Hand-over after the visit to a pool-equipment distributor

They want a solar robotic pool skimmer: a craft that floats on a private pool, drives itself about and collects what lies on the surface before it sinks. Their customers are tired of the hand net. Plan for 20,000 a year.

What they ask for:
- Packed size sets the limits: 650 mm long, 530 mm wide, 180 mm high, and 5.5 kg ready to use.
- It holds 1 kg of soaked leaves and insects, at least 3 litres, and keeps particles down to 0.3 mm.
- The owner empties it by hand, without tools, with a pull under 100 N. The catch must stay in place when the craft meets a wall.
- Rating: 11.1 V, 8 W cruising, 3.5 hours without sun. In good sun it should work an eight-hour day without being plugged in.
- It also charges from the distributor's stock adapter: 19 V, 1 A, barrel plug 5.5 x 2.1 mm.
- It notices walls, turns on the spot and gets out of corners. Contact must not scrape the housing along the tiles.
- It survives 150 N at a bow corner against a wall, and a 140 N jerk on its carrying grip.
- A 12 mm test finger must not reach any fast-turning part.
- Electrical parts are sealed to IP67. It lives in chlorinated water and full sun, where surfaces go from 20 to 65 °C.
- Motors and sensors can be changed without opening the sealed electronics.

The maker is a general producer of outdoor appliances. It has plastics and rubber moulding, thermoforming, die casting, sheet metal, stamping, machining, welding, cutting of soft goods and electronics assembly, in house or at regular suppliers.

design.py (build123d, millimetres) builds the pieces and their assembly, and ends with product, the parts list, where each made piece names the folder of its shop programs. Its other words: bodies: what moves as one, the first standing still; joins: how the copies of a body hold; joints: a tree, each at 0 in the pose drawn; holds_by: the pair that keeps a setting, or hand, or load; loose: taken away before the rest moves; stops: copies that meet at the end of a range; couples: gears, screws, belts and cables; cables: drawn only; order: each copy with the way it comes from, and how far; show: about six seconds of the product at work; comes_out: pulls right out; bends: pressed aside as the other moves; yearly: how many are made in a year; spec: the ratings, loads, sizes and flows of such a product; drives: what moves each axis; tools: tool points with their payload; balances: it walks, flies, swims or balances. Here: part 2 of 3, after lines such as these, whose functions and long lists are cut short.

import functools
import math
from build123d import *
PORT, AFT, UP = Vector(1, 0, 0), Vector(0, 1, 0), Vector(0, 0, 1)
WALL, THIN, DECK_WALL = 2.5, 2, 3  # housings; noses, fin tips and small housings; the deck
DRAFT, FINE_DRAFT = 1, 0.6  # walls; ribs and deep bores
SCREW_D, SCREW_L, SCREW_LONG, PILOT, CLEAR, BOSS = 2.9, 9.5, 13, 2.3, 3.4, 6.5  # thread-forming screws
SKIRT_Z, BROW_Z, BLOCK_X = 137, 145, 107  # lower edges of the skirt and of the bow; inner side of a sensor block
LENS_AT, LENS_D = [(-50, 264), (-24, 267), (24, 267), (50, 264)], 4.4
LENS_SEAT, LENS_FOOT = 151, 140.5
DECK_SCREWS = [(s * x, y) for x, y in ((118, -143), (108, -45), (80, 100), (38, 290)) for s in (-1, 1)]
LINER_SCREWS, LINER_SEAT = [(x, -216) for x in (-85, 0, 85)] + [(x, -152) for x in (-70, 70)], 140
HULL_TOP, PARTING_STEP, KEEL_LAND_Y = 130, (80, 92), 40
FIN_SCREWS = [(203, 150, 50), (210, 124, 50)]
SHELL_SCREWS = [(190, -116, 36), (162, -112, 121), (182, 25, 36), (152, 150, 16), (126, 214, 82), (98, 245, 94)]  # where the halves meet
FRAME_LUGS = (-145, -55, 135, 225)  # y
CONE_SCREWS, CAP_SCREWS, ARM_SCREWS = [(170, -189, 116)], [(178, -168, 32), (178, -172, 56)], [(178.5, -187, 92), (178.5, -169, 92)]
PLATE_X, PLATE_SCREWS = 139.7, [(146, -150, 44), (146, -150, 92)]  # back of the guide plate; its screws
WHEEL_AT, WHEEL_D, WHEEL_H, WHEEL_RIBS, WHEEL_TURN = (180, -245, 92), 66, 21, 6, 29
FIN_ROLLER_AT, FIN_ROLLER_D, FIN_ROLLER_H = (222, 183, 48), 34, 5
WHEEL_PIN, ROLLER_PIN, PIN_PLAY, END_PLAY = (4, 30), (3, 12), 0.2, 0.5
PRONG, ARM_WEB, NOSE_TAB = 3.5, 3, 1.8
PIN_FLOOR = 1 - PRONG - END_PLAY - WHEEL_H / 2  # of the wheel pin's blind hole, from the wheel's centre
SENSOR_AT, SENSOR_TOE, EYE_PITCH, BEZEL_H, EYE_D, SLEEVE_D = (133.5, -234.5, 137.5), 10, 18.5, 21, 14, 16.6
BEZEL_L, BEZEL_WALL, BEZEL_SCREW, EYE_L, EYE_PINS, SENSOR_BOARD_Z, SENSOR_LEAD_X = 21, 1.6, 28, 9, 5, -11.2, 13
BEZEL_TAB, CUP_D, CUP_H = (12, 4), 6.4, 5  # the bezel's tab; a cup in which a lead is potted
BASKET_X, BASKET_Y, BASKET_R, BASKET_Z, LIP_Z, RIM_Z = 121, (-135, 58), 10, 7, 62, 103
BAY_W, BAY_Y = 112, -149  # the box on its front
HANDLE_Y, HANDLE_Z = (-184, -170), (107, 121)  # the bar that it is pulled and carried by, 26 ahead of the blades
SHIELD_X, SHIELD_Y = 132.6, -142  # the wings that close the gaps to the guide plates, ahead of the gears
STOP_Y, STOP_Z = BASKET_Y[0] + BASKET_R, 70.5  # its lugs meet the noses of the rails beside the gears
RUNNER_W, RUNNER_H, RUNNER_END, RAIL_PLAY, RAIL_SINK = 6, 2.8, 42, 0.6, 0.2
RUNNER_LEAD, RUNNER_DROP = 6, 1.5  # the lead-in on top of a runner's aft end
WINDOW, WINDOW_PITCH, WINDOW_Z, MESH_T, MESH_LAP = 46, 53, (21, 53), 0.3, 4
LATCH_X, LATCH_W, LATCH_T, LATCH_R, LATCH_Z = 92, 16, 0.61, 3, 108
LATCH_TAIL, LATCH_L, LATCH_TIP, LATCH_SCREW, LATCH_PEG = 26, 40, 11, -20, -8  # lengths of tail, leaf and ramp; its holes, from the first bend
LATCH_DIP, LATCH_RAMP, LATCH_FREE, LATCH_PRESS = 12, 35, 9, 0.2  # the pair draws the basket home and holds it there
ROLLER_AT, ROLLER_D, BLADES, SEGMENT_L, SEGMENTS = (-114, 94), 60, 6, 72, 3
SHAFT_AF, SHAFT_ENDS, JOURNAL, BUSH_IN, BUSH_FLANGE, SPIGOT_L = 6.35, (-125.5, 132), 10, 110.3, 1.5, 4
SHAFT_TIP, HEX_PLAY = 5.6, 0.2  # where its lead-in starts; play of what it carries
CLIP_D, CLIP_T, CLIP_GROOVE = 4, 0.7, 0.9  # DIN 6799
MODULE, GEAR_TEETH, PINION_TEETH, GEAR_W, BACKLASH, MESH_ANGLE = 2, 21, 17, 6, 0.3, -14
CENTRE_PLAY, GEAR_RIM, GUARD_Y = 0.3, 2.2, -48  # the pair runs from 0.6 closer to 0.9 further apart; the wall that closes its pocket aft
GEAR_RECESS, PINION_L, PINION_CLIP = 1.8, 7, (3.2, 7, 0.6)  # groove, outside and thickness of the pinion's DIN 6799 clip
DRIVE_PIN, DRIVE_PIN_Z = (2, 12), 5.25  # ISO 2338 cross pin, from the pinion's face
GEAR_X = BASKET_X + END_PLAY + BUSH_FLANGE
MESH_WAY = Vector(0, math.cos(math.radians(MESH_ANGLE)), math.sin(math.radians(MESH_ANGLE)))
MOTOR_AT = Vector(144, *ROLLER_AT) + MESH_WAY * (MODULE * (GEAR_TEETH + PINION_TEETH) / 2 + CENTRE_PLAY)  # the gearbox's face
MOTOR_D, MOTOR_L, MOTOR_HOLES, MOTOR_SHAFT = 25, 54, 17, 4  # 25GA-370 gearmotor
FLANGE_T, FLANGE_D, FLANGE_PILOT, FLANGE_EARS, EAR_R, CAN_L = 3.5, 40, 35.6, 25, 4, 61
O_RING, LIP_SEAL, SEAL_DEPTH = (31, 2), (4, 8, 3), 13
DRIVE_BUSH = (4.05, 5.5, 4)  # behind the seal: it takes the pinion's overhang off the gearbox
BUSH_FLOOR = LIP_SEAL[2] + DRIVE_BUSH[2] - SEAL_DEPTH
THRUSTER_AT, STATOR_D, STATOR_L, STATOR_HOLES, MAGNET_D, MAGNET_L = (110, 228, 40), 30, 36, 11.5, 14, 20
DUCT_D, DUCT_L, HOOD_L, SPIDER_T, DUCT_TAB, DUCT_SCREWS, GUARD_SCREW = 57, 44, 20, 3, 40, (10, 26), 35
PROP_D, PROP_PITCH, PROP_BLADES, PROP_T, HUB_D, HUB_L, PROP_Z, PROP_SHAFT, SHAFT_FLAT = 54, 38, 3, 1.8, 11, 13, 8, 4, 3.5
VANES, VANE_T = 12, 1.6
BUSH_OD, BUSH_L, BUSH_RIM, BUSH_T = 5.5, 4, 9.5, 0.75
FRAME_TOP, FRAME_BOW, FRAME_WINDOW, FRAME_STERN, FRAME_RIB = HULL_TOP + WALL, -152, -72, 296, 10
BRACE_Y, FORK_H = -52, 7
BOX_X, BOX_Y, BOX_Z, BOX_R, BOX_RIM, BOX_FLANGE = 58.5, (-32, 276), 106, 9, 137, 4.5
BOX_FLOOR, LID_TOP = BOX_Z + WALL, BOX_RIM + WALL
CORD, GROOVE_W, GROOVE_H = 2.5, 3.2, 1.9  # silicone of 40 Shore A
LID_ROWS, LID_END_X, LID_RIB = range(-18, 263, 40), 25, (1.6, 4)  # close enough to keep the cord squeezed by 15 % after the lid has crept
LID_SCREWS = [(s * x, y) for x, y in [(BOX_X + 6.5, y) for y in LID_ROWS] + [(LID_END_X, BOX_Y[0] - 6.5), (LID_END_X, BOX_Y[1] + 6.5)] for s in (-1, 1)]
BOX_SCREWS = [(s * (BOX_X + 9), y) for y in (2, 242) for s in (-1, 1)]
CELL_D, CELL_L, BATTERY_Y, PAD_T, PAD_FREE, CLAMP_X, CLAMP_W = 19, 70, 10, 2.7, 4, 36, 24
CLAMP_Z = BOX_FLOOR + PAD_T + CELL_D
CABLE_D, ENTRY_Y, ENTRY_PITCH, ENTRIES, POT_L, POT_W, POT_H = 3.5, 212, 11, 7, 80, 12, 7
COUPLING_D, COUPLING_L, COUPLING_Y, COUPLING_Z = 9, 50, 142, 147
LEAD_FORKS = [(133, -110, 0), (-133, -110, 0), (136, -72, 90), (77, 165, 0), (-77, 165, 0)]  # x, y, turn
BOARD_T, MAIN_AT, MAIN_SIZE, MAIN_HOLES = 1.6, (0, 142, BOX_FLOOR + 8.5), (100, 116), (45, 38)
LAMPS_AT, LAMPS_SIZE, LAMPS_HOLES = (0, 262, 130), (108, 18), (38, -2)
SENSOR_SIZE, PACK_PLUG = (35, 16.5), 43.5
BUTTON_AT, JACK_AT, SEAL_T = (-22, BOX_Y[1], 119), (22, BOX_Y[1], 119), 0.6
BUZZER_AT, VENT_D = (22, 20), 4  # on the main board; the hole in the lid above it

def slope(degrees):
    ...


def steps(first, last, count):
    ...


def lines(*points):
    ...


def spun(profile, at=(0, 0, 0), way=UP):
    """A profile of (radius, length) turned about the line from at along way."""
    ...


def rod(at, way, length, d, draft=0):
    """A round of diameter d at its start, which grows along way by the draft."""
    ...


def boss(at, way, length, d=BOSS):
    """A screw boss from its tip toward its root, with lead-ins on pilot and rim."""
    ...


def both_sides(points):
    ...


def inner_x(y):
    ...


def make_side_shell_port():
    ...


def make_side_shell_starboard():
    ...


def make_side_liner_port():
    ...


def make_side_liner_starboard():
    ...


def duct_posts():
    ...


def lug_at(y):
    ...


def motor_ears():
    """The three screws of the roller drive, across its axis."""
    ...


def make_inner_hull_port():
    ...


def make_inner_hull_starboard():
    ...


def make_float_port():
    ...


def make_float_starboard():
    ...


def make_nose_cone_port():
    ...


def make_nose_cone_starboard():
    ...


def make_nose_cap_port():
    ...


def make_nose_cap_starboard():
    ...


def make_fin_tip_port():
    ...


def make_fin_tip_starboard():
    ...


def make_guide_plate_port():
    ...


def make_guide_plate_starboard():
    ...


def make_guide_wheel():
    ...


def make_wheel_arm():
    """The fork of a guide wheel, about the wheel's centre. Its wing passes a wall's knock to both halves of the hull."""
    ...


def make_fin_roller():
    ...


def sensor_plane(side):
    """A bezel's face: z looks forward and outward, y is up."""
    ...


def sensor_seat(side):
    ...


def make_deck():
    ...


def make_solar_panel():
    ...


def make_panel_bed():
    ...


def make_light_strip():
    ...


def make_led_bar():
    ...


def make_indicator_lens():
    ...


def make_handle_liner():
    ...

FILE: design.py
# ---------------------------------------------------------------- Sensors

def eyes():
    return Locations((-EYE_PITCH / 2, 0), (EYE_PITCH / 2, 0))


def bezel_body(wall=0):
    with BuildPart() as body:
        with BuildSketch(Plane.XY.offset(-BEZEL_L)):
            SlotOverall(EYE_PITCH + BEZEL_H - 2 * wall, BEZEL_H - 2 * wall)
        extrude(amount=BEZEL_L - 1.5 * wall, taper=FINE_DRAFT)
    return body.part


def make_sensor_bezel():
    (wide, thick), top = BEZEL_TAB, BEZEL_WALL - BEZEL_H / 2
    with BuildPart() as bezel:
        add(bezel_body())
        fillet(bezel.edges().group_by(Axis.Z)[-1], 0.6)
        for z, w, t in ((-BEZEL_L, wide, thick), (-5, wide - 2, 1)):  # the tab's root
            with BuildSketch(Plane.XY.offset(z)):
                with Locations((0, top + (1 - t) / 2)):
                    Rectangle(w, t + 1)
        loft()
        add(bezel_body(BEZEL_WALL), mode=Mode.SUBTRACT)
        with BuildSketch():
            with eyes():
                Circle(SLEEVE_D / 2)
        extrude(amount=-4, mode=Mode.SUBTRACT)
        with BuildSketch(Plane.XY.offset(-BEZEL_L)):  # the tab that hangs it from the deck
            with Locations((0, top - thick / 2)):
                Rectangle(wide, thick)
        extrude(amount=BEZEL_L - BEZEL_SCREW - 5, taper=FINE_DRAFT)
        add(rod((0, top + 1, -BEZEL_SCREW), (0, -1, 0), thick + 2, CLEAR), mode=Mode.SUBTRACT)
    return bezel.part


def make_sensor_sleeve():
    r, bore, back = SLEEVE_D / 2 + 0.15, EYE_D / 2 - 0.1, SENSOR_BOARD_Z + 0.2
    with BuildPart() as sleeve:  # its lip keeps the can off the board's solder joints
        with BuildSketch(Plane.XZ):
            Polygon((bore - 1.5, back), (r, back), (r, -0.5), (r - 0.5, 0), (bore + 0.4, 0), (bore, -0.6), (bore, -EYE_L), (bore - 1.5, -EYE_L), align=None)
        revolve(axis=Axis.Z)
    return sleeve.part


def make_transducer():
    with BuildPart() as can:
        Cylinder(EYE_D / 2, EYE_L, align=(Align.CENTER, Align.CENTER, Align.MAX))
        chamfer(can.edges().group_by(Axis.Z)[-1], 0.4)
        with Locations((0, -EYE_PINS / 2, -EYE_L), (0, EYE_PINS / 2, -EYE_L)):  # pins
            Cylinder(0.4, 5, align=(Align.CENTER, Align.CENTER, Align.MAX))
    return can.part


def make_sensor_board():
    with BuildPart() as board:
        with BuildSketch():
            SlotOverall(*SENSOR_SIZE)
            with eyes():
                with GridLocations(0, EYE_PINS, 1, 2):
                    Circle(0.5, mode=Mode.SUBTRACT)
        extrude(amount=BOARD_T)
    return board.part


def cup_room(at, way):
    """The resin's room in a lead's cup, from its floor."""
    return rod(at, way, CUP_H, CUP_D, 2)


def cup(at, way, root):
    """The wall round that room, and its root so deep under the floor."""
    return rod(Vector(at) + Vector(way) * CUP_H, -Vector(way), CUP_H + root, CUP_D + 3, DRAFT)


def make_lead_potting():
    with BuildPart() as resin:  # seals and holds a lead where it leaves a housing
        add(cup_room((0, 0, 0), UP))
        Hole(CABLE_D / 2)
    return resin.part


CAP_T = 1.5


def make_sensor_cap():
    inner, floor = BEZEL_H - 2 * BEZEL_WALL - 0.2, (SENSOR_LEAD_X, 0, -CAP_T)
    with BuildPart() as cap:  # bonded into the bezel's back; its spigot backs the board's edge against a push on the eyes
        with BuildSketch():
            SlotOverall(EYE_PITCH + inner + 2.4, inner + 2.4)
            with GridLocations(0, BEZEL_H, 1, 2):
                Rectangle(BEZEL_TAB[0] + 1, 2 * BEZEL_WALL + 0.2, mode=Mode.SUBTRACT)
        extrude(amount=-CAP_T)
        with BuildSketch():
            SlotOverall(EYE_PITCH + inner, inner)
            SlotOverall(EYE_PITCH + inner - 2.8, inner - 2.8, mode=Mode.SUBTRACT)
        extrude(amount=BEZEL_L + SENSOR_BOARD_Z - BOARD_T - 0.3, taper=FINE_DRAFT)
        add(cup(floor, -UP, 0.5))
        add(cup_room(floor, -UP), mode=Mode.SUBTRACT)
        with Locations((SENSOR_LEAD_X, 0)):
            Hole(CABLE_D / 2 + 0.1)
    return cap.part


# ---------------------------------------------------------------- Basket and roller

BASKET_MID, BASKET_L = sum(BASKET_Y) / 2, BASKET_Y[1] - BASKET_Y[0]


def tub(wall=0, top=LIP_Z):
    """The basket from its floor up; with a wall, the room in it."""
    with BuildPart() as body:
        grow = (top - LIP_Z) * slope(FINE_DRAFT) - 1.1 * wall
        with BuildSketch(Plane.XY.offset(top)):
            with Locations((0, BASKET_MID)):
                RectangleRounded(2 * (BASKET_X + grow), BASKET_L + 2 * grow, BASKET_R + grow)
        extrude(amount=BASKET_Z + wall - top, taper=FINE_DRAFT)
        fillet(body.edges().group_by(Axis.Z)[0], 8 - wall)
    return body.part


def bay(wall=0, top=LIP_Z):
    """The box on the basket's front, which is open to it."""
    with BuildPart() as body:
        back = BASKET_Y[0] + 12
        with BuildSketch(Plane.XY.offset(top)):
            with Locations((0, (BAY_Y + wall + back) / 2)):
                RectangleRounded(BAY_W - 2 * wall, back - BAY_Y - wall, 4 - wall)
        extrude(amount=BASKET_Z + wall - top, taper=FINE_DRAFT)
    return body.part


def basket_top():
    """Sides and back above the lip; the sides run forward as cheeks to the handle."""
    (fore, aft), (low, high) = HANDLE_Y, HANDLE_Z
    with BuildPart() as mouth:
        with BuildSketch(Plane.XY.offset(LIP_Z)):
            with Locations((0, fore - 5)):
                Rectangle(2 * (BASKET_X - 1.1 * WALL), BASKET_MID - fore, align=(Align.CENTER, Align.MIN))
        extrude(amount=high + 1 - LIP_Z, taper=-FINE_DRAFT)
        with BuildSketch(Plane.YZ) as bar:
            Polygon((fore - 9, RIM_Z), (aft + 0.1, RIM_Z), (aft - 0.2, high + 0.1), (fore - 9, high + 0.1), align=None)
            fillet(bar.vertices().group_by(Axis.X)[1], 4)
        extrude(amount=BASKET_X, both=True, mode=Mode.SUBTRACT)
    with BuildPart() as top:
        with BuildSketch(Plane.XY.offset(LIP_Z)):
            with Locations((0, BASKET_Y[1])):
                RectangleRounded(2 * BASKET_X, BASKET_Y[1] - fore + 2 * BASKET_R, BASKET_R, align=(Align.CENTER, Align.MAX))
        extrude(amount=high + 1 - LIP_Z, taper=FINE_DRAFT)
        with BuildSketch(Plane.YZ) as side:
            Polygon((SHIELD_Y, LIP_Z), (BASKET_Y[1] + 1, LIP_Z), (BASKET_Y[1] + 1, RIM_Z), (BASKET_Y[0], RIM_Z), (aft + 4, high), (fore + 0.2, high), (fore, low), (aft + 4, low), align=None)
            fillet(side.vertices().group_by(Axis.X)[1], 4)
        extrude(amount=BASKET_X + 1, both=True, mode=Mode.INTERSECT)
        add(mouth.part, mode=Mode.SUBTRACT)
        with BuildSketch(Plane.XY.offset(low)):  # the handle is hollow below
            with Locations((0, (fore + aft) / 2)):
                RectangleRounded(2 * (BASKET_X - WALL), aft - fore - 2 * WALL, 2)
        extrude(amount=high - low - WALL, taper=DRAFT, mode=Mode.SUBTRACT)
    return top.part


def basket_wall(side):
    """The inside of a side wall (1, -1) or of the back (0) at the middle of its windows: z looks inward, x lies level."""
    z = sum(WINDOW_Z) / 2
    inward, lean = (-PORT * side if side else -AFT), 1.1 * WALL + (LIP_Z - z) * slope(FINE_DRAFT)
    outside = Vector(side * BASKET_X, BASKET_MID, z) if side else Vector(0, BASKET_Y[1], z)
    return Plane(outside + inward * lean, UP.cross(inward), inward + UP * slope(FINE_DRAFT))


def basket_windows(side, reach=4):
    """The mesh windows of one wall."""
    with BuildPart() as windows:
        with BuildSketch(basket_wall(side).offset(0.5)):
            with GridLocations(WINDOW_PITCH, 0, 3 if side else 4, 1):
                RectangleRounded(WINDOW, WINDOW_Z[1] - WINDOW_Z[0], 4)
        extrude(amount=-reach, taper=-2)
    return windows.part


def make_basket():
    with BuildPart() as runners:
        with BuildSketch(Plane.XY.offset(LIP_Z)):  # runners, and the floors of the pockets behind the wings
            with Locations((0, STOP_Y - 4)):
                RectangleRounded(2 * (BASKET_X + RUNNER_W), RUNNER_END - STOP_Y + 4, 3, align=(Align.CENTER, Align.MIN))
            Rectangle(2 * (BASKET_X - WALL / 2), 2 * BASKET_L, mode=Mode.SUBTRACT)
            with Locations(*both_sides([((BASKET_X - BASKET_R + SHIELD_X) / 2, SHIELD_Y + 1)])):
                Rectangle(SHIELD_X - 1 - BASKET_X + BASKET_R, STOP_Y - SHIELD_Y - 2, align=(Align.CENTER, Align.MIN))
        extrude(amount=RUNNER_H, taper=DRAFT)
        with BuildSketch(Plane.YZ):  # the lead-in takes a tilted runner under the pinion and back under the upper rail
            with Locations((RUNNER_END, LIP_Z + RUNNER_H)):
                Polygon((-RUNNER_LEAD, 0), (0, -RUNNER_DROP), (0, 0), align=None)
        extrude(amount=SHIELD_X, both=True, mode=Mode.SUBTRACT)
    with BuildPart() as basket:
        add([tub(), bay(), basket_top(), *runners.solids()])
        for out, y, z in ((SHIELD_X, SHIELD_Y + WALL, RIM_Z - 1), (BASKET_X + RUNNER_W - 0.5, STOP_Y, STOP_Z)):  # wings and stop lugs
            with BuildSketch(Plane.XY.offset(LIP_Z)):
                with Locations(*both_sides([((BASKET_X - 1.5 + out) / 2, y)])):
                    Rectangle(out - BASKET_X + 1.5, WALL, align=(Align.CENTER, Align.MAX))
            extrude(amount=z - LIP_Z, taper=FINE_DRAFT)
        add([tub(WALL, RIM_Z + 1), bay(WALL, LIP_Z + 0.5)], mode=Mode.SUBTRACT)
        with BuildSketch(Plane.XY.offset(BASKET_Z - 1)):  # windows in the floor
            with Locations((0, BASKET_MID)):
                with GridLocations(WINDOW_PITCH, WINDOW_PITCH, 4, 3):
                    RectangleRounded(WINDOW, WINDOW, 4)
        extrude(amount=WALL + 2, mode=Mode.SUBTRACT)
        add([basket_windows(side) for side in (-1, 0, 1)], mode=Mode.SUBTRACT)
        with BuildSketch(Plane.YZ):  # keyholes: the bare shaft drops in, the bushes lock it
            with Locations(ROLLER_AT):
                Circle(JOURNAL / 2 + 0.15)
                Polygon((-3.8, 0), (3.8, 0), (4.1, 12), (-4.1, 12), align=None)
        extrude(amount=BASKET_X + 1, both=True, mode=Mode.SUBTRACT)
    return basket.part


def mesh_size(columns, rows=0):
    """A mesh panel over so many windows of the floor, or of a wall if no rows are given."""
    span = lambda count: (count - 1) * WINDOW_PITCH + WINDOW + 2 * MESH_LAP
    return span(columns), span(rows) if rows else WINDOW_Z[1] - WINDOW_Z[0] + 2 * MESH_LAP


def mesh_panel(columns, rows=0):
    with BuildPart() as mesh:  # woven polypropylene with openings of 0.2 mm, heat-sealed to the basket
        with BuildSketch():
            RectangleRounded(*mesh_size(columns, rows), MESH_LAP)
        extrude(amount=MESH_T)
    return mesh.part


def make_floor_mesh():
    return mesh_panel(4, 3)


def make_back_mesh():
    return mesh_panel(4)


def make_side_mesh():
    return mesh_panel(3)


def latch_line(down=0):
    """The corners of the latch as fitted, so far under its top: tail, first bend, knee and the ramp's end."""
    level, leaf, ramp = (Vector(1, 0).rotate(Axis.Z, angle) for angle in (0, -LATCH_DIP, LATCH_RAMP))
    corners = [-level * LATCH_TAIL, Vector(), leaf * LATCH_L, leaf * LATCH_L + ramp * LATCH_TIP]
    mitres = [(a + b).cross(UP) / (1 + a.dot(b)) for a, b in ((level, level), (level, leaf), (leaf, ramp), (ramp, ramp))]
    return [corner + mitre * down for corner, mitre in zip(corners, mitres)]


LATCH_KNEE = latch_line(LATCH_T)[2]
RIM_Y = BASKET_Y[1] - 1.1 * WALL + (RIM_Z - LIP_Z) * slope(FINE_DRAFT)  # the edge of the basket's back wall on which the ramp presses
LATCH_Y = RIM_Y - LATCH_KNEE.X - (RIM_Z - LATCH_PRESS - LATCH_Z - LATCH_KNEE.Y) / slope(LATCH_RAMP)


def make_basket_latch():
    top, under = latch_line(), latch_line(LATCH_T)
    with BuildPart() as latch:  # a leaf spring
        with BuildSketch(Plane.YZ) as strip:
            Polygon(*under, *top[::-1], align=None)
            for corners, radius in (((under[1], top[2]), LATCH_R), ((top[1], under[2]), LATCH_R + LATCH_T)):
                fillet([strip.vertices().sort_by_distance(corner)[0] for corner in corners], radius)
        extrude(amount=LATCH_W / 2, both=True)
        fillet([edge for end in (top[0], top[-1]) for edge in latch.edges().filter_by(lambda e: e.length < 1 and e.geom_type == GeomType.LINE).sort_by_distance((0, end.X, end.Y))[:2]], LATCH_R)
        with Locations((0, LATCH_SCREW), (0, LATCH_PEG)):
            Hole(CLEAR / 2)
    return latch.part


def hexagon(play=0):
    with BuildSketch() as bore:
        RegularPolygon((SHAFT_AF + play) / 2, 6, major_radius=False)
    return bore.sketch


def make_roller_segment():
    r, hub, drive = ROLLER_D / 2, 7, 10
    with BuildPart() as segment:  # its disc is at z = 0; the spigot enters the next segment's hub
        Cylinder(r, THIN, align=(Align.CENTER, Align.CENTER, Align.MIN))
        add([rod((0, 0, SEGMENT_L), -UP, SEGMENT_L - 1, 2 * hub - 1.5, FINE_DRAFT), rod((0, 0, -SPIGOT_L), UP, SPIGOT_L, 9.2, DRAFT)])
        with BuildSketch(Plane.XY.offset(1)):
            with PolarLocations((r + 3.5) / 2, BLADES):
                Rectangle(r - 4.5, 2.5)
        extrude(amount=SEGMENT_L - 1.5, taper=FINE_DRAFT)
        add(rod((0, 0, drive), UP, SEGMENT_L - drive, 8.4, FINE_DRAFT), mode=Mode.SUBTRACT)
        extrude(hexagon(HEX_PLAY), amount=drive + 1, both=True, taper=-FINE_DRAFT, mode=Mode.SUBTRACT)
    return segment.part


def clip_places():
    return -GEAR_X - CLIP_GROOVE, GEAR_X + GEAR_W


def make_roller_shaft():
    with BuildPart() as shaft:
        extrude(Pos(0, 0, SHAFT_ENDS[0]) * hexagon(), amount=SHAFT_ENDS[1] - SHAFT_ENDS[0])
        with BuildSketch(Plane.XZ):  # lead-ins and the clips' grooves
            for end, way in zip(SHAFT_ENDS, (-1, 1)):
                Polygon(*[(SHAFT_TIP / 2, end), (SHAFT_TIP / 2 + 2, end - way * 2), (SHAFT_TIP / 2 + 2, end)][::way], align=None)
            for z in clip_places():
                with Locations((CLIP_D / 2, z)):
                    Rectangle(3, CLIP_GROOVE, align=Align.MIN)
        revolve(axis=Axis.Z, mode=Mode.SUBTRACT)
    return shaft.part


def make_roller_bush():
    long, r = GEAR_X - BUSH_FLANGE - BUSH_IN, JOURNAL / 2
    with BuildPart() as bush:  # turns with the shaft in the basket's keyhole
        with BuildSketch(Plane.XZ):
            Polygon((0, -long), (r - 0.5, -long), (r - 0.13, 0.5 - long), (r, 0), (8, 0), (8, BUSH_FLANGE), (0, BUSH_FLANGE), align=None)
        revolve(axis=Axis.Z)
        extrude(hexagon(HEX_PLAY), amount=long + 1, both=True, taper=-FINE_DRAFT, mode=Mode.SUBTRACT)
    return bush.part


def gear_face(teeth, turn=0):
    """Involute teeth of 20 degrees, radial under the base circle; the first points along +x, turned by so many teeth."""
    pitch = MODULE * teeth / 2
    base, root, tip = pitch * math.cos(math.radians(20)), pitch - 1.25 * MODULE, pitch + MODULE
    unwound = lambda r: math.tan(a := math.acos(min(base / r, 1))) - a
    half = lambda r: (math.pi * MODULE - BACKLASH) / 4 / pitch + unwound(pitch) - unwound(r)
    at = lambda r, a: Vector(r * math.cos(a), r * math.sin(a))
    edges, radii = [], [base + (tip - base) * t ** 2 for t in steps(0, 1, 6)]
    for k in range(teeth):
        mid, following = (2 * math.pi * (n + turn) / teeth for n in (k, k + 1))
        rising, falling = [at(r, mid - half(r)) for r in radii], [at(r, mid + half(r)) for r in radii[::-1]]
        gap = [at(root, mid + half(base)), at(root, following - half(base)), at(base, following - half(base))]
        edges += [Edge.make_spline(rising), *lines(rising[-1], falling[0]), Edge.make_spline(falling), *lines(falling[-1], *gap)]
    return Face(Wire(edges))


def gear_blank(teeth, turn=0):
    with BuildPart() as gear:  # the rim on a middle web
        extrude(gear_face(teeth, turn), amount=GEAR_W)
        for plane, way in ((Plane.XY, 1), (Plane.XY.offset(GEAR_W), -1)):
            with BuildSketch(plane):
                Circle(MODULE * (teeth / 2 - 1.25) - GEAR_RIM)
            extrude(amount=way * GEAR_RECESS, mode=Mode.SUBTRACT)
    return gear.part


def d_flat(d):
    with BuildSketch() as section:
        Circle(d / 2)
        with Locations((SHAFT_FLAT - PROP_SHAFT + d / 2, 0)):
            Rectangle(d, d, align=(Align.MIN, Align.CENTER), mode=Mode.SUBTRACT)
    return section.sketch


def make_roller_gear():
    with BuildPart() as gear:
        add([gear_blank(GEAR_TEETH), rod((0, 0, 0), UP, GEAR_W, 11)])
        extrude(hexagon(HEX_PLAY), amount=GEAR_W, mode=Mode.SUBTRACT)
    return gear.part


def make_pinion():
    (d, long), bore = DRIVE_PIN, MOTOR_SHAFT / 2 + 0.05
    with BuildPart() as pinion:  # the cross pin lies captive in a pocket of its hub, and takes a jam's torque at 9 MPa; the clip lies in its recess
        add(gear_blank(PINION_TEETH, 0.5))
        with BuildSketch(Plane.XY.offset(GEAR_W - GEAR_RECESS)):
            Circle(4.5)
            RectangleRounded(long + 3.6, d + 3.6, 1.8)
        extrude(amount=PINION_L - GEAR_W + GEAR_RECESS)
        with BuildSketch(Plane.XY.offset(DRIVE_PIN_Z - d / 2 - 0.05)):
            Rectangle(long + 0.4, d + 0.1)
        extrude(amount=PINION_L, mode=Mode.SUBTRACT)
        add(spun([(0, 0), (bore, 0), (bore, PINION_L - 0.4), (bore + 0.4, PINION_L), (0, PINION_L)]), mode=Mode.SUBTRACT)
    return pinion.part


# ---------------------------------------------------------------- Roller drive: the gearbox's face is z = 0, its shaft points to -z. All

def make_gearmotor():
    with BuildPart() as motor:
        with BuildSketch(Plane.XZ):
            r = MOTOR_D / 2
            Polygon((MOTOR_SHAFT / 2 + 0.05, -2.5), (3.5, -2.5), (3.5, 0), (r, 0), (r, 23), (r - 0.3, 23), (r - 0.3, MOTOR_L), (3.25, MOTOR_L), (3.25, MOTOR_L + 2), (0, MOTOR_L + 2), (0, 5), (MOTOR_SHAFT / 2 + 0.05, 5), align=None)
        revolve(axis=Axis.Z)
        with Locations((-MOTOR_HOLES / 2, 0), (MOTOR_HOLES / 2, 0)):
            Cylinder(1.5, 6, align=(Align.CENTER, Align.CENTER, Align.MIN), mode=Mode.SUBTRACT)
        with Locations((0, -8, MOTOR_L), (0, 8, MOTOR_L)):
            Box(2, 0.5, 7)
    return motor.part


def make_gearmotor_shaft():
    end, (groove, _, clip) = GEAR_X - MOTOR_AT.X, PINION_CLIP
    with BuildPart() as shaft:
        add(rod((0, 0, 5), -UP, 5 - end, MOTOR_SHAFT))
        chamfer(shaft.edges().group_by(Axis.Z)[0], 0.3)
        add(rod((-MOTOR_SHAFT, 0, end + DRIVE_PIN_Z), PORT, 2 * MOTOR_SHAFT, DRIVE_PIN[0]), mode=Mode.SUBTRACT)
        add(Pos(0, 0, end + GEAR_RECESS - clip - 0.15) * ring(groove, 2 * MOTOR_SHAFT, clip + 0.05), mode=Mode.SUBTRACT)
    return shaft.part


def eared_flange(d):
    touch = PORT.rotate(Axis.Z, math.degrees(math.acos((d / 2 - EAR_R) / FLANGE_EARS)))
    web = [PORT * FLANGE_EARS + touch * EAR_R, touch * d / 2]
    with BuildSketch() as outline:  # webs from each ear to the rim hold the O-ring down between the screws
        Circle(d / 2)
        with PolarLocations(0, len(motor_ears()), start_angle=90):
            Polygon(*[(p.X, -p.Y) for p in web[::-1]], *[(p.X, p.Y) for p in web], align=None)
        with Locations(*motor_ears()):
            Circle(EAR_R)
            Circle(CLEAR / 2, mode=Mode.SUBTRACT)
    return outline.sketch


def make_motor_flange():
    ring, seal = (O_RING[0] + O_RING[1]) / 2, LIP_SEAL[1] / 2
    with BuildPart() as flange:
        extrude(eared_flange(FLANGE_D), amount=-FLANGE_T)
        with BuildSketch(Plane.XZ):  # pilot in the hull, and the nose that holds lip seal and bush
            Polygon((FLANGE_PILOT / 2 - 1.8, -FLANGE_T), (FLANGE_PILOT / 2 - 1.7, -FLANGE_T - 3), (FLANGE_PILOT / 2 - 0.4, -FLANGE_T - 3), (FLANGE_PILOT / 2, -FLANGE_T - 2.5), (FLANGE_PILOT / 2, -FLANGE_T), align=None)
            Polygon((0, -FLANGE_T), (0, -SEAL_DEPTH), (5.35, -SEAL_DEPTH), (5.5, -FLANGE_T), align=None)
        revolve(axis=Axis.Z)
        with BuildSketch(Plane.XZ):  # O-ring groove; seats of gearbox, seal and bush
            Polygon((ring - 1.35, 0), (ring - 1.3, -1.5), (ring + 1.3, -1.5), (ring + 1.35, 0), align=None)
            floor, bush = LIP_SEAL[2] - SEAL_DEPTH, DRIVE_BUSH[1] / 2 - 0.03
            Polygon((0, 0), (0, -SEAL_DEPTH), (seal + 0.3, -SEAL_DEPTH), (seal - 0.05, 0.5 - SEAL_DEPTH), (seal - 0.05, floor), (bush + 0.3, floor), (bush, floor + 0.5), (bush, BUSH_FLOOR), (2.3, BUSH_FLOOR),
                    (2.3, BUSH_FLOOR + 1.5), (3.55, BUSH_FLOOR + 1.5), (3.6, -0.4), (3.9, 0), align=None)
        revolve(axis=Axis.Z, mode=Mode.SUBTRACT)
        with Locations((-MOTOR_HOLES / 2, 0), (MOTOR_HOLES / 2, 0)):
            Hole(1.6)
    return flange.part


def make_flange_potting():
    with BuildPart() as resin:  # seals and locks the gearbox's screws, which pass inside the O-ring
        with BuildSketch(Plane.XZ):
            Polygon((5.5, 0), (5.45, -3), (FLANGE_PILOT / 2 - 1.7, -3), (FLANGE_PILOT / 2 - 1.8, 0), align=None)
        revolve(axis=Axis.Z)
        add([rod((*at, 0), -UP, 2.4, 5.6) for at in both_sides([(MOTOR_HOLES / 2, 0)])], mode=Mode.SUBTRACT)
    return resin.part


def can_body(wall=0):
    with BuildPart() as can:
        add(rod((0, 0, CAN_L - wall), -UP, CAN_L - wall + bool(wall), MOTOR_D + 0.6 + 2 * (THIN - wall), FINE_DRAFT))
        fillet(can.edges().group_by(Axis.Z)[-1], 6 - wall)
    return can.part


CAN_LEAD = (MOTOR_D / 2 + THIN + 0.5, 0, MOTOR_L + CABLE_D / 2 + 0.05)  # the floor of its cup


def make_motor_can():
    with BuildPart() as can:
        extrude(eared_flange(FLANGE_D), amount=WALL)
        add([can_body(), cup(CAN_LEAD, PORT, 4)])
        add([can_body(THIN), cup_room(CAN_LEAD, PORT), rod(Vector(CAN_LEAD) + PORT, -PORT, 6, CABLE_D + 0.2)], mode=Mode.SUBTRACT)
    return can.part


# ---------------------------------------------------------------- Thrusters: the stator's face is z = 0, z points aft. All

ROTOR_Z = -3 - BUSH_T - 0.2  # the magnet's aft face
STATOR_BORE, STATOR_FLOOR = MAGNET_D + 1.4, ROTOR_Z - MAGNET_L - 0.2 - BUSH_T


def stator_holes():
    return [(STATOR_HOLES * math.cos(math.radians(a)), STATOR_HOLES * math.sin(math.radians(a))) for a in (90, 210, 330)]


def make_thruster_stator():
    with BuildPart() as stator:  # windings potted round a wet bore
        add(rod((0, 0, 0), -UP, STATOR_L, STATOR_D))
        fillet(stator.edges().group_by(Axis.Z)[0], 8)
        add([rod((0, 0, 0), -UP, -STATOR_FLOOR, STATOR_BORE), rod((0, 0, STATOR_FLOOR), -UP, BUSH_L + 1, BUSH_OD)], mode=Mode.SUBTRACT)
        add([rod((*at, 0), -UP, 7, 3) for at in stator_holes()], mode=Mode.SUBTRACT)
    return stator.part


def make_thruster_rotor():
    with BuildPart() as rotor:
        add([rod((0, 0, ROTOR_Z), -UP, MAGNET_L, MAGNET_D), rod((0, 0, PROP_Z), -UP, PROP_Z - STATOR_FLOOR + 3.5, PROP_SHAFT - 0.05)])
        extrude(Pos(0, 0, PROP_Z) * d_flat(PROP_SHAFT - 0.05), amount=HUB_L)  # the washer seats on steel, not on the hub
        add(rod((0, 0, PROP_Z + HUB_L), -UP, 8, 2), mode=Mode.SUBTRACT)
    return rotor.part


def make_thruster_bush():
    with BuildPart() as bush:
        with BuildSketch(Plane.XZ):
            Polygon((PROP_SHAFT / 2, BUSH_T - BUSH_L), (BUSH_OD / 2 - 0.3, BUSH_T - BUSH_L), (BUSH_OD / 2, BUSH_T - BUSH_L + 0.5), (BUSH_OD / 2, 0), (BUSH_RIM / 2, 0), (BUSH_RIM / 2, BUSH_T), (PROP_SHAFT / 2, BUSH_T), align=None)
        revolve(axis=Axis.Z)
    return bush.part

def make_thruster_duct():
    r, lean = DUCT_D / 2, DUCT_L * slope(FINE_DRAFT)
    with BuildPart() as duct:
        with BuildSketch():  # the spider that carries the stator
            Circle(STATOR_D / 2 + 0.5)
            with PolarLocations(r / 2 + 6, 3, start_angle=30):
                Rectangle(r - 10, 4)
            with PolarLocations((r + STATOR_D / 2) / 2, VANES):  # vanes keep leaves and fingers from the propeller
                Rectangle(r - STATOR_D / 2 + 2, VANE_T)
        extrude(amount=SPIDER_T)
        add(spun([(0, 0), (0, -3), (STATOR_BORE / 2 - 0.5, -3), (STATOR_BORE / 2 - 0.08, -2.5), (STATOR_BORE / 2 - 0.05, 0)]))
        with BuildSketch(Plane.XZ):
            Polygon((r, 0), (r + 2.8, 0), (r + 2.8 - lean, DUCT_L), (r + lean, DUCT_L), align=None)
        revolve(axis=Axis.Z)
        with BuildSketch():  # a hood over the inlet, against vortices from the surface
            Circle(r + 2.6)
            Circle(r + 0.2, mode=Mode.SUBTRACT)
            Polygon((0, 0), (DUCT_D, r), (0, 2 * DUCT_D), (-DUCT_D, r), align=None, mode=Mode.INTERSECT)
        extrude(amount=-HOOD_L, taper=FINE_DRAFT)
        with BuildSketch():  # the tab that it hangs by
            with Locations((0, (r + 1.5 + DUCT_TAB + 5) / 2)):
                Rectangle(WALL + 0.4, DUCT_TAB + 3.5 - r)
        extrude(amount=DUCT_SCREWS[-1] + 5, taper=FINE_DRAFT)
        with BuildSketch():  # a rib runs on to the boss for the guard's screw
            with Locations((0, (r + 1.5 + GUARD_SCREW - 1.5) / 2)):
                Rectangle(WALL + 0.2, GUARD_SCREW - r - 3)
        extrude(amount=DUCT_L - 1, taper=FINE_DRAFT)
        add(boss((0, GUARD_SCREW, DUCT_L), -UP, 10))
        add([rod((0, 0, -4), UP, 5, BUSH_OD - 0.04), rod((0, 0, 0.5), UP, 4, STATOR_BORE - 4, 3)], mode=Mode.SUBTRACT)
        add([rod((*at, -1), UP, 5, CLEAR) for at in stator_holes()], mode=Mode.SUBTRACT)
        add([rod((-3, DUCT_TAB, z), PORT, 6, CLEAR) for z in DUCT_SCREWS], mode=Mode.SUBTRACT)
    return duct.part


def helicoid(low, thick, reach):
    """A right-handed screw surface of the propeller's pitch, thick along z, that crosses +x at z = low."""
    spread, sweep = 360 * thick / PROP_PITCH, 130
    with BuildSketch() as wedge:
        with BuildLine():
            inner, outer = CenterArc((0, 0), HUB_D / 2 - 2, -spread, spread), CenterArc((0, 0), reach, -spread, spread)
            Line(inner @ 0, outer @ 0)
            Line(inner @ 1, outer @ 1)
        make_face()
    rise = PROP_PITCH * (sweep + spread) / 360
    start = Pos(0, 0, low - PROP_PITCH * sweep / 720) * Rot(0, 0, -sweep / 2) * wedge.face()
    return Solid.extrude_linear_with_rotation(start, (0, 0, 0), (0, 0, rise), sweep + spread)


def blade_parting():
    """All under the propeller's parting, which climbs along the middle of each blade and drops back between the blades."""
    sector, climb = 360 / PROP_BLADES, 46
    levels = [(a, HUB_L / 2 + PROP_PITCH * a / 360) for a in steps(-climb, climb, 8)] + [(sector - climb, HUB_L / 2 - PROP_PITCH * climb / 360)]
    spokes = [Wire.make_polygon([Vector(r, 0, z).rotate(Axis.Z, a) for r, z in ((3.5, -20), (PROP_D, -20), (PROP_D, top), (3.5, top))]) for a, top in levels]
    ramp = Solid.make_loft(spokes, ruled=True)
    return rod((0, 0, HUB_L / 2), -UP, 25, 8) + [ramp.rotate(Axis.Z, k * sector) for k in range(PROP_BLADES)]


@functools.cache
def make_propeller_port():
    r = PROP_D / 2
    with BuildPart() as blade:
        with BuildSketch(Plane.XY.offset(-HUB_L)):
            with BuildLine():
                Spline((HUB_D / 2 - 1.6, -2.6), (0.55 * r, -11.5), (0.86 * r, -11), (r, 0), (0.86 * r, 11), (0.55 * r, 11.5), (HUB_D / 2 - 1.6, 2.6))
                Line((HUB_D / 2 - 1.6, 2.6), (HUB_D / 2 - 1.6, -2.6))
            make_face()
        extrude(amount=3 * HUB_L)
        add(helicoid((HUB_L - PROP_T) / 2, PROP_T, r + 2), mode=Mode.INTERSECT)
    with BuildPart() as propeller:
        add(rod((0, 0, HUB_L), -UP, HUB_L, HUB_D, FINE_DRAFT) - blade_parting())  # the hub is drafted both ways from the parting
        add(rod((0, 0, 0), UP, HUB_L, HUB_D, FINE_DRAFT) & blade_parting())
        with PolarLocations(0, PROP_BLADES):
            add(blade.part)
        extrude(d_flat(PROP_SHAFT + 0.05), amount=HUB_L, mode=Mode.SUBTRACT)
    return propeller.part


def make_propeller_starboard():
    return mirror(make_propeller_port(), Plane.XZ)


def make_propeller_guard():
    r = DUCT_D / 2
    with BuildPart() as guard:
        with BuildSketch():
            Circle(r + 2.3)
            with Locations((0, GUARD_SCREW - 3)):
                SlotOverall(13, 7, rotation=90)
            Circle(r - 1.4, mode=Mode.SUBTRACT)
            for ring in (18, 8.5):
                Circle(ring + 0.8)
                Circle(ring - 0.8, mode=Mode.SUBTRACT)
            with PolarLocations((r + 7.5) / 2, 6, start_angle=30):
                Rectangle(r - 9, 1.8)
            Rectangle(17, 1.8)
            with Locations((0, GUARD_SCREW)):
                Circle(CLEAR / 2, mode=Mode.SUBTRACT)
        extrude(amount=WALL)
        with BuildSketch(Plane.XZ):  # spigot in the duct
            Polygon((r - 1.4, 0), (r - 1.3, -2.8), (r - 0.25, -2.8), (r + 0.15, -2.2), (r + 0.2, 0), align=None)
        revolve(axis=Axis.Z)
    return guard.part



BOX_MID, BOX_L = sum(BOX_Y) / 2, BOX_Y[1] - BOX_Y[0]


def box_plan(grow=0):
    with BuildSketch() as plan:
        with Locations((0, BOX_MID)):
            RectangleRounded(2 * (BOX_X + grow), BOX_L + 2 * grow, BOX_R + grow)
    return plan.sketch


def box_ears(places, wide=8):
    """Round-ended ears from the box's wall out to each place."""
    with BuildSketch() as ears:
        for x, y in places:
            root = (math.copysign(BOX_X + 3, x), y) if abs(x) > BOX_X else (x, y - math.copysign(3.5, y - BOX_MID))
            SlotCenterPoint([(a + b) / 2 for a, b in zip(root, (x, y))], (x, y), wide)
    return ears.sketch


def frame_lugs():
    return both_sides([tuple(lug_at(y))[:2] for y in FRAME_LUGS])


def make_centre_frame():
    side = [(inner_x(y) + out, y) for y, out in ((FRAME_BOW, 11), (-45, 11), (-25, 3), (40, 2), (80, 6), (125, 11), (180, 11), (235, 11), (275, 2))] + [(55, FRAME_STERN)]
    with BuildPart() as frame:
        with BuildSketch(Plane.XY.offset(HULL_TOP)) as plate:
            Polygon(*side, *[(-x, y) for x, y in side[::-1]], align=None)
            with Locations((0, FRAME_BOW)):  # clear of the roller and the hand
                RectangleRounded(2 * BLOCK_X, 2 * (FRAME_WINDOW - FRAME_BOW), 20, mode=Mode.SUBTRACT)
        extrude(amount=WALL)
        for y in (BRACE_Y, LATCH_Y - 1.5):  # braces that keep the pontoons from folding in; the latches bend over the second
            reach = inner_x(y + 1) - 0.25
            with BuildSketch(Plane.XY.offset(HULL_TOP)):
                with Locations((0, y)):
                    Rectangle(2 * reach, THIN)
            extrude(amount=LATCH_Z - HULL_TOP, taper=FINE_DRAFT)
            with BuildSketch(Plane.XZ.offset(-y)):
                x, z = LATCH_X - LATCH_W / 2, HULL_TOP - FRAME_RIB
                Polygon((-x, LATCH_Z), (x, LATCH_Z), (x - 12, z), (12 - x, z), align=None)
            extrude(amount=THIN, both=True, mode=Mode.SUBTRACT)
        with BuildSketch(Plane.XY.offset(FRAME_TOP)):  # forks that guide the leads
            with Locations(*[Location((x, y), turn) for x, y, turn in LEAD_FORKS]):
                with GridLocations(CABLE_D + 1.8, 0, 2, 1):
                    Rectangle(1.6, 4)
        extrude(amount=FORK_H, taper=DRAFT)
        with BuildSketch(Plane.XY.offset(HULL_TOP)):  # ribs
            for y in (FRAME_WINDOW + 8, 82, 162, 190):
                with Locations((0, y)):
                    Rectangle(2 * min(inner_x(y - 1), inner_x(y + 1)) - 1.5, 1.8)
            with Locations(*both_sides([(BOX_X + 15, 45)])):
                Rectangle(1.8, 218)
            with Locations(*both_sides([(128, -90)])):
                Rectangle(1.8, 120)
        extrude(amount=-5, taper=DRAFT)
        with BuildSketch(Plane.XY.offset(HULL_TOP)):  # deep ribs take the latches' moment
            with Locations(*both_sides([(LATCH_X, BRACE_Y)])):
                Rectangle(1.8, 82 - BRACE_Y, align=(Align.CENTER, Align.MIN))
        extrude(amount=1 - FRAME_RIB, taper=DRAFT)
        add(rod((0, BRACE_Y, FRAME_TOP), UP, FORK_H, 4.4, -DRAFT))  # the foot of the sprue, which stays on
        add([boss((*at, HULL_TOP - 5.5), UP, 6) for at in BOX_SCREWS])
        for x in (-LATCH_X, LATCH_X):  # posts of the basket's latches
            add([rod((x, LATCH_Y + LATCH_SCREW, LATCH_Z), UP, HULL_TOP - LATCH_Z + 1, BOSS + 0.5, FINE_DRAFT), rod((x, LATCH_Y + LATCH_PEG, LATCH_Z - 2.5), UP, HULL_TOP - LATCH_Z + 3, CLEAR - 0.2, FINE_DRAFT)])
            add([rod((x, LATCH_Y + LATCH_SCREW, LATCH_Z - 1), UP, 12, PILOT), rod((x, LATCH_Y + LATCH_SCREW, LATCH_Z + 10), UP, 20, 3.4, DRAFT)], mode=Mode.SUBTRACT)
        with BuildSketch(Plane.XY.offset(FRAME_TOP)):
            add([box_plan(0.8), box_ears(LID_SCREWS)])
            with Locations((0, BOX_Y[1])):  # passes the button and the socket
                RectangleRounded(2 * JACK_AT[0] + 34, 12, 3)
        extrude(amount=-FRAME_RIB - 2 * WALL, taper=-DRAFT, mode=Mode.SUBTRACT)
        with BuildSketch(Plane.XY.offset(FRAME_TOP)):
            with Locations(*DECK_SCREWS, *frame_lugs()):
                Circle(CLEAR / 2 + 0.2)
            with Locations(*BOX_SCREWS):
                Circle(PILOT / 2)
        extrude(amount=-WALL, mode=Mode.SUBTRACT)
    return frame.part


def box_body(wall=0, top=FRAME_TOP):
    with BuildPart() as body:
        extrude(Pos(0, 0, top) * box_plan(-wall + (top - FRAME_TOP) * slope(FINE_DRAFT)), amount=BOX_Z + wall - top, taper=FINE_DRAFT)
        fillet(body.edges().group_by(Axis.Z)[0], 3.5 - wall)
    return body.part


def main_holes():
    return [(MAIN_AT[0] + i * MAIN_HOLES[0], MAIN_AT[1] + j * MAIN_HOLES[1]) for i in (-1, 1) for j in (-1, 1)]


def lamps_holes():
    return both_sides([(LAMPS_HOLES[0], LAMPS_AT[1] + LAMPS_HOLES[1])])


def stern_plane(at):
    """The box's stern wall at a fitting: z looks aft."""
    return Plane(Vector(at) - AFT * (FRAME_TOP - at[2]) * slope(FINE_DRAFT), -PORT, AFT - UP * slope(FINE_DRAFT))


def make_electronics_box():
    with BuildPart() as box:
        add(box_body())
        with BuildSketch(Plane.XY.offset(FRAME_TOP)):
            add([box_plan(BOX_FLANGE), box_ears(LID_SCREWS), box_ears(BOX_SCREWS)])
        extrude(amount=BOX_RIM - FRAME_TOP, taper=DRAFT)
        add([rod((*at, FRAME_TOP - 4.5), UP, 4.5, BOSS, DRAFT) for at in LID_SCREWS])
        add(box_body(WALL, BOX_RIM + 1), mode=Mode.SUBTRACT)
        with BuildSketch(Plane.XY.offset(BOX_RIM)):  # the gasket's groove
            add(box_plan(0.7 + GROOVE_W / 2))
            add(box_plan(0.7 - GROOVE_W / 2), mode=Mode.SUBTRACT)
        extrude(amount=-GROOVE_H, mode=Mode.SUBTRACT)
        add([rod((*at, BOX_RIM), -UP, 10, PILOT) for at in LID_SCREWS], mode=Mode.SUBTRACT)
        add([spun([(0, 0), (CLEAR / 2, 0), (CLEAR / 2, WALL), (3.1, WALL), (3.2, 5), (0, 5)], (*at, FRAME_TOP)) for at in BOX_SCREWS], mode=Mode.SUBTRACT)
        tips = [(*at, MAIN_AT[2]) for at in main_holes()] + [(*at, LAMPS_AT[2]) for at in lamps_holes()] + both_sides([(CLAMP_X, BATTERY_Y, CLAMP_Z)])
        add([boss(at, -UP, at[2] - BOX_FLOOR + 0.5) for at in tips])
        with BuildSketch(Plane.XY.offset(BOX_FLOOR - 0.5)):  # the battery's cradle
            with Locations((0, BATTERY_Y)):
                with GridLocations(0, CELL_L + 2.8, 1, 2):
                    Rectangle(24, 1.8)
                with GridLocations(3 * CELL_D + 2.8, 44, 2, 2):
                    Rectangle(1.8, 14)
        extrude(amount=PAD_T + CELL_D / 2 + 2, taper=FINE_DRAFT)
        for at, d in ((BUTTON_AT, 12.2), (JACK_AT, 8.2)):
            add(rod(Vector(at) + AFT, -AFT, 5, d), mode=Mode.SUBTRACT)
    return box.part


def make_box_gasket():
    with BuildPart() as gasket:
        path = box_plan(0.7).face().outer_wire()
        with BuildSketch(Plane(path @ 0, z_dir=path % 0)):
            Circle(CORD / 2)
        sweep(path=path)
    return gasket.part


def entries():
    return [(k - (ENTRIES - 1) / 2) * ENTRY_PITCH for k in range(ENTRIES)]


def pot(grow=0, top=LID_TOP):
    """The lid's well, in which the leads are potted."""
    with BuildPart() as well:
        with BuildSketch(Plane.XY.offset(LID_TOP - POT_H - grow)):
            with Locations((0, ENTRY_Y)):
                SlotOverall(POT_L + 2 * grow, POT_W + 2 * grow)
        extrude(amount=top - LID_TOP + POT_H + grow, taper=-2)
    return well.part


def couplings():
    """x, y of each lead's coupling on the lid."""
    return [(x, COUPLING_Y) for x in entries()]


def make_lead_coupling():
    r, end = COUPLING_D / 2, COUPLING_L / 2
    with BuildPart() as coupling:  # keyed plug and socket, moulded on their leads and drawn mated as one
        with BuildSketch(Plane.XZ):
            half = [(2.6, end), (r, end - 8), (r, 0.4), (r - 0.4, 0)]
            Polygon((0, end), (0, -end), *[(x, -z) for x, z in half[:-1]], *half[::-1], align=None)
        revolve(axis=Axis.Z)
    return coupling.part


def vent_at():
    return MAIN_AT[0] + BUZZER_AT[0], MAIN_AT[1] + BUZZER_AT[1], LID_TOP


def make_box_lid():
    with BuildPart() as lid:
        with BuildSketch(Plane.XY.offset(BOX_RIM)):
            add([box_plan(BOX_FLANGE), box_ears(LID_SCREWS)])
            with Locations(*LID_SCREWS):
                Circle(CLEAR / 2, mode=Mode.SUBTRACT)
        extrude(amount=WALL)
        with BuildSketch(Plane.XY.offset(BOX_RIM)):  # a lip that sets it in the box and stiffens its edge
            add(box_plan(-WALL - 0.4))
            add(box_plan(-WALL - 2), mode=Mode.SUBTRACT)
        extrude(amount=-4.5, taper=FINE_DRAFT)
        with BuildSketch(Plane.XY.offset(LID_TOP)):  # ribs from screw to screw
            with Locations(*[(0, y) for y in LID_ROWS[1:-1]]):
                Rectangle(2 * BOX_X + 4, LID_RIB[0])
        extrude(amount=LID_RIB[1], taper=DRAFT)
        with BuildSketch(Plane.XY.offset(LID_TOP)):  # saddles, in which the deck keeps the couplings
            with Locations(*couplings()):
                with GridLocations(0, COUPLING_L / 2, 1, 2):
                    Rectangle(ENTRY_PITCH + 2, 1.6)
        extrude(amount=COUPLING_Z - LID_TOP - 1, taper=DRAFT)
        add([rod((x, y - COUPLING_L / 2, COUPLING_Z + 0.15), AFT, COUPLING_L, COUPLING_D + 0.3) for x, y in couplings()], mode=Mode.SUBTRACT)
        add(pot(THIN, BOX_RIM + 1))
        add(pot(), mode=Mode.SUBTRACT)
        with Locations(*[(x, ENTRY_Y, LID_TOP) for x in entries()]):
            Hole(CABLE_D / 2 + 0.1)
        with Locations(vent_at()):
            Hole(VENT_D / 2)
    return lid.part


def make_potting():
    with BuildPart() as resin:
        add(pot(0, LID_TOP - 1))
        with Locations(*[(x, ENTRY_Y, LID_TOP) for x in entries()]):
            Hole(CABLE_D / 2)
    return resin.part


def make_battery():
    with BuildPart() as pack:  # three 18650 cells and their protection in a sleeve
        with BuildSketch(Plane.XZ):
            SlotOverall(3 * CELL_D, CELL_D)
        extrude(amount=CELL_L / 2, both=True)
    return pack.part


def make_battery_pad():
    with BuildPart() as pad:
        with BuildSketch():
            RectangleRounded(2 * CELL_D + 6, CLAMP_W + 6, 3)
        extrude(amount=PAD_FREE)
    return pad.part


def make_battery_clamp():
    with BuildPart() as clamp:
        with BuildSketch():
            SlotCenterToCenter(2 * CLAMP_X, CLAMP_W)
            with Locations(*both_sides([(CLAMP_X, 0)])):
                Circle(CLEAR / 2, mode=Mode.SUBTRACT)
        extrude(amount=WALL)
        with BuildSketch(Plane.XY.offset(WALL)):
            with GridLocations(0, CLAMP_W / 3, 1, 3):
                Rectangle(2 * CLAMP_X - 8, 1.6)
        extrude(amount=WALL, taper=DRAFT)
    return clamp.part


def bare_board(size, holes):
    with BuildPart() as board:
        with BuildSketch():
            RectangleRounded(*size, 3)
            with Locations(*holes):
                Circle(1.6, mode=Mode.SUBTRACT)
        extrude(amount=BOARD_T)
    return board.part


def make_main_board():
    return bare_board(MAIN_SIZE, [(x - MAIN_AT[0], y - MAIN_AT[1]) for x, y in main_holes()])


def make_indicator_board():
    return bare_board(LAMPS_SIZE, both_sides([LAMPS_HOLES]))


def make_socket_cap():
    with BuildPart() as cap:  # over the socket's flange, with a plug that seals its bore and a tab to pull it by
        with BuildSketch(Plane.XY.offset(2)):
            Circle(6.5)
            with Locations((6, 0)):
                SlotOverall(14, 7)
        extrude(amount=1.8)
        with BuildSketch():
            Circle(6.5)
            Circle(4.85, mode=Mode.SUBTRACT)
        extrude(amount=2)
        add(spun([(0, 2), (0, 1.3), (0.8, 1.3), (0.8, -1.6), (1.2, -2), (2.6, -2), (3.1, -1.4), (3.1, 2)]))
    return cap.part


# ---------------------------------------------------------------- Standard parts

def pan_screw(d, length, head, high, point):
    with BuildPart() as screw:
        with BuildSketch(Plane.XZ):
            Polygon((0, -length), (d / 2 - point / 2, -length), (d / 2, point - length), (d / 2, 0), (head / 2, 0), (head / 2, 0.55 * high), (0.32 * head, high), (0, high), align=None)
        revolve(axis=Axis.Z)
        with Locations((0, 0, high)):
            Box(0.5 * head, 0.12 * head, high, mode=Mode.SUBTRACT)
            Box(0.12 * head, 0.5 * head, high, mode=Mode.SUBTRACT)
    return screw.part


def make_screw():
    return pan_screw(SCREW_D, SCREW_L, 5.5, 2.4, 2.3)


def make_long_screw():
    return pan_screw(SCREW_D, SCREW_LONG, 5.5, 2.4, 2.3)


def make_motor_screw():
    return pan_screw(3, 8, 5.6, 2.4, 0.4)


def make_propeller_screw():
    return pan_screw(2, 6, 4, 1.6, 0.3)


def ring(bore, outside, high):
    with BuildPart() as part:
        with BuildSketch():
            Circle(outside / 2)
            Circle(bore / 2, mode=Mode.SUBTRACT)
        extrude(amount=high)
    return part.part


def make_propeller_washer():
    return ring(2.2, 5, 0.3)


def make_lip_seal():
    return ring(*LIP_SEAL)


def make_drive_bush():
    return ring(*DRIVE_BUSH)


def make_o_ring():
    with BuildPart() as o_ring:
        Torus((O_RING[0] + O_RING[1]) / 2, O_RING[1] / 2)
    return o_ring.part


def dowel(d, length):
    with BuildPart() as pin:
        Cylinder(d / 2, length, align=(Align.CENTER, Align.CENTER, Align.MIN))
        chamfer(pin.edges().filter_by(GeomType.CIRCLE), d / 10)
    return pin.part


def make_wheel_pin():
    return dowel(*WHEEL_PIN)


def make_roller_pin():
    return dowel(*ROLLER_PIN)


def make_drive_pin():
    return dowel(*DRIVE_PIN)


def e_clip(groove, outside, thick):
    with BuildPart() as clip:
        with BuildSketch():
            Circle(outside / 2)
            Circle(groove / 2, mode=Mode.SUBTRACT)
            Polygon((0, -0.4 * groove), (outside / 2 + 0.5, -0.6 * groove), (outside / 2 + 0.5, 0.6 * groove), (0, 0.4 * groove), align=None, mode=Mode.SUBTRACT)
        extrude(amount=thick)
    return clip.part


def make_shaft_clip():
    return e_clip(CLIP_D, 9, CLIP_T)


def make_pinion_clip():
    return e_clip(*PINION_CLIP)


def make_power_button():
    with BuildPart() as body:  # 12 mm panel button
        add(spun([(0, -18), (5, -18), (5, -12), (6, -12), (6, 0), (7, 0), (7, 0.7), (6.2, 1.5), (4.6, 1.5), (4.6, -2.6), (0, -2.6)]))
        with Locations((-2.5, 0, -20.5), (2.5, 0, -20.5)):
            Box(0.5, 2.2, 5)
    return body.part


def make_button_plunger():
    with BuildPart() as plunger:
        add(spun([(0, -1), (4.5, -1), (4.5, 1.55), (4.25, 1.8), (0, 1.8)]))
    return plunger.part


def panel_nut(d, flats, high):
    with BuildPart() as nut:
        with BuildSketch():
            RegularPolygon(flats / 2, 6, major_radius=False)
            Circle(d / 2, mode=Mode.SUBTRACT)
        extrude(amount=high)
    return nut.part


def make_button_seal():
    return ring(12, 14, SEAL_T + 0.15)


def make_socket_seal():
    return ring(8, 10, SEAL_T + 0.15)


def make_vent_membrane():
    with BuildPart() as patch:  # lets air and sound out of the box
        Cylinder(VENT_D / 2 + 3, 0.3, align=(Align.CENTER, Align.CENTER, Align.MIN))
    return patch.part


def make_button_nut():
    return panel_nut(12, 14, 3)


def make_charging_socket():
    with BuildPart() as socket:  # takes a 5.5 x 2.1 barrel plug
        add(spun([(0, -13), (3.25, -13), (3.25, -8), (4, -8), (4, 0), (5, 0), (5, 2), (2.85, 2), (2.85, -7), (1, -7), (1, 1), (0, 1)]))
    return socket.part


def make_socket_nut():
    return panel_nut(8, 13, 4)


# ---------------------------------------------------------------- Assembly

SIDES = (1, -1)  # port, starboard
HAND = {1: "port", -1: "starboard"}


def on(at, way, x_dir=None):
    return Plane(origin=at, x_dir=x_dir, z_dir=way).location


def handed(at, side):
    x, y, z = at
    return Vector(side * x, y, z)


def across(points, out, facing=1):
    """Screws along x in both pontoons: the head lies so far outboard of each point, and faces outboard or inboard."""
    return [on(handed(Vector(at) + PORT * out, side), PORT * side * facing) for side in SIDES for at in points]


def thruster(side, at=(0, 0, 0), turn=(0, 0, 0)):
    return on(handed(THRUSTER_AT, side), AFT, -PORT) * Location(at, turn)


def sensor(side, at=(0, 0, 0), turn=(0, 0, 0)):
    return sensor_plane(side).location * Location(at, turn)


def drive(at=(0, 0, 0), turn=(0, 0, 0)):
    return on(MOTOR_AT, PORT, AFT) * Location(at, turn)


def roller(x, way=1):
    return on((x, *ROLLER_AT), PORT * way, MESH_WAY)


def stern(at, out=0, turn=0):
    return stern_plane(at).location * Location((0, 0, out), (0, 0, turn))


if __name__ == "__main__":
    screw, motor_screw, bush, wheel, arm, fin_roller = make_screw(), make_motor_screw(), make_thruster_bush(), make_guide_wheel(), make_wheel_arm(), make_fin_roller()
    bezel, sleeve, transducer, sensor_board, sensor_cap, lens = make_sensor_bezel(), make_sensor_sleeve(), make_transducer(), make_sensor_board(), make_sensor_cap(), make_indicator_lens()
    stator, rotor, duct, guard, washer, propeller_screw = make_thruster_stator(), make_thruster_rotor(), make_thruster_duct(), make_propeller_guard(), make_propeller_washer(), make_propeller_screw()
    segment, roller_bush, clip, latch, side_mesh, long_screw = make_roller_segment(), make_roller_bush(), make_shaft_clip(), make_basket_latch(), make_side_mesh(), make_long_screw()
    wheel_pin, roller_pin, coupling, lead_potting = make_wheel_pin(), make_roller_pin(), make_lead_coupling(), make_lead_potting()
    assembly = Compound(children=[
        Location() * make_centre_frame(),  # Centre frame-1
        Location() * make_deck(),  # Deck-1
        Location() * make_panel_bed(),  # Panel bed-1
        Location() * make_solar_panel(),  # Solar panel-1
        Location() * make_light_strip(),  # Light strip-1
        Location() * make_led_bar(),  # LED bar-1
        *[Location((*at, LENS_SEAT)) * lens for at in LENS_AT],  # Indicator lens
        Location() * make_handle_liner(),  # Handle liner-1
        *[on((*at, LINER_SEAT - WALL), -UP) * screw for at in LINER_SCREWS],  # Liner screw
        *[on((*at, HULL_TOP), -UP) * screw for at in DECK_SCREWS],  # Deck screw
        *[on((*at, FRAME_TOP), UP) * screw for at in frame_lugs()],  # Frame screw
        *[sensor(side) * bezel for side in SIDES],  # Sensor bezel
        *[sensor(side, (k * EYE_PITCH / 2, 0, 0)) * sleeve for side in SIDES for k in SIDES],  # Sensor sleeve
        *[sensor(side, (k * EYE_PITCH / 2, 0, 0)) * transducer for side in SIDES for k in SIDES],  # Ultrasonic transducer
        *[sensor(side, (0, 0, SENSOR_BOARD_Z), (180, 0, 90 - 90 * side)) * sensor_board for side in SIDES],  # Sensor board
        *[sensor(side, (0, 0, -BEZEL_L), (0, 0, 90 - 90 * side)) * sensor_cap for side in SIDES],  # Sensor cap
        *[on(sensor_seat(side) - UP * BEZEL_TAB[1], -UP) * long_screw for side in SIDES],  # Sensor screw
        *[place * lead_potting for place in [sensor(side, (side * SENSOR_LEAD_X, 0, -BEZEL_L - CAP_T), (180, 0, 0)) for side in SIDES] + [drive(CAN_LEAD, (0, 90, 0))]],  # Lead potting
        Location() * make_side_shell_port(),  # Side shell port-1
        Location() * make_side_shell_starboard(),  # Side shell starboard-1
        Location() * make_side_liner_port(),  # Side liner port-1
        Location() * make_side_liner_starboard(),  # Side liner starboard-1
        Location() * make_inner_hull_port(),  # Inner hull port-1
        Location() * make_inner_hull_starboard(),  # Inner hull starboard-1
        Location() * make_float_port(),  # Float port-1
        Location() * make_float_starboard(),  # Float starboard-1
        Location() * make_nose_cone_port(),  # Nose cone port-1
        Location() * make_nose_cone_starboard(),  # Nose cone starboard-1
        Location() * make_nose_cap_port(),  # Nose cap port-1
        Location() * make_nose_cap_starboard(),  # Nose cap starboard-1
        Location() * make_fin_tip_port(),  # Fin tip port-1
        Location() * make_fin_tip_starboard(),  # Fin tip starboard-1
        Location() * make_guide_plate_port(),  # Guide plate port-1
        Location() * make_guide_plate_starboard(),  # Guide plate starboard-1
        *[place * screw for place in across(SHELL_SCREWS, -WALL, -1)],  # Shell screw
        *[place * screw for place in across(FIN_SCREWS, -WALL, -1)],  # Fin screw
        *[place * screw for place in across(CONE_SCREWS, NOSE_TAB)],  # Cone screw
        *[place * screw for place in across(CAP_SCREWS, NOSE_TAB)],  # Cap screw
        *[place * screw for place in across(ARM_SCREWS, ARM_WEB)],  # Arm screw
        *[place * screw for place in across(PLATE_SCREWS, WALL)],  # Plate screw
        *[place * screw for place in across([(2 * THRUSTER_AT[0] - x, y, z) for x, y, z in duct_posts()], 0)],  # Duct screw
        *[Location(handed(WHEEL_AT, side)) * arm for side in SIDES],  # Wheel arm
        *[Location(handed(WHEEL_AT, side), (0, 0, WHEEL_TURN)) * wheel for side in SIDES],  # Guide wheel
        *[Location(handed(WHEEL_AT, side) + UP * PIN_FLOOR) * wheel_pin for side in SIDES],  # Wheel pin
        *[Location(handed(FIN_ROLLER_AT, side)) * fin_roller for side in SIDES],  # Fin roller
        *[Location(handed(FIN_ROLLER_AT, side) - UP * ROLLER_PIN[1] / 2) * roller_pin for side in SIDES],  # Roller pin
        *[thruster(side) * duct for side in SIDES],  # Thruster duct
        *[thruster(side) * stator for side in SIDES],  # Thruster stator
        *[thruster(side) * rotor for side in SIDES],  # Thruster rotor
        *[thruster(side, (0, 0, STATOR_FLOOR)) * bush for side in SIDES],  # Stator bush
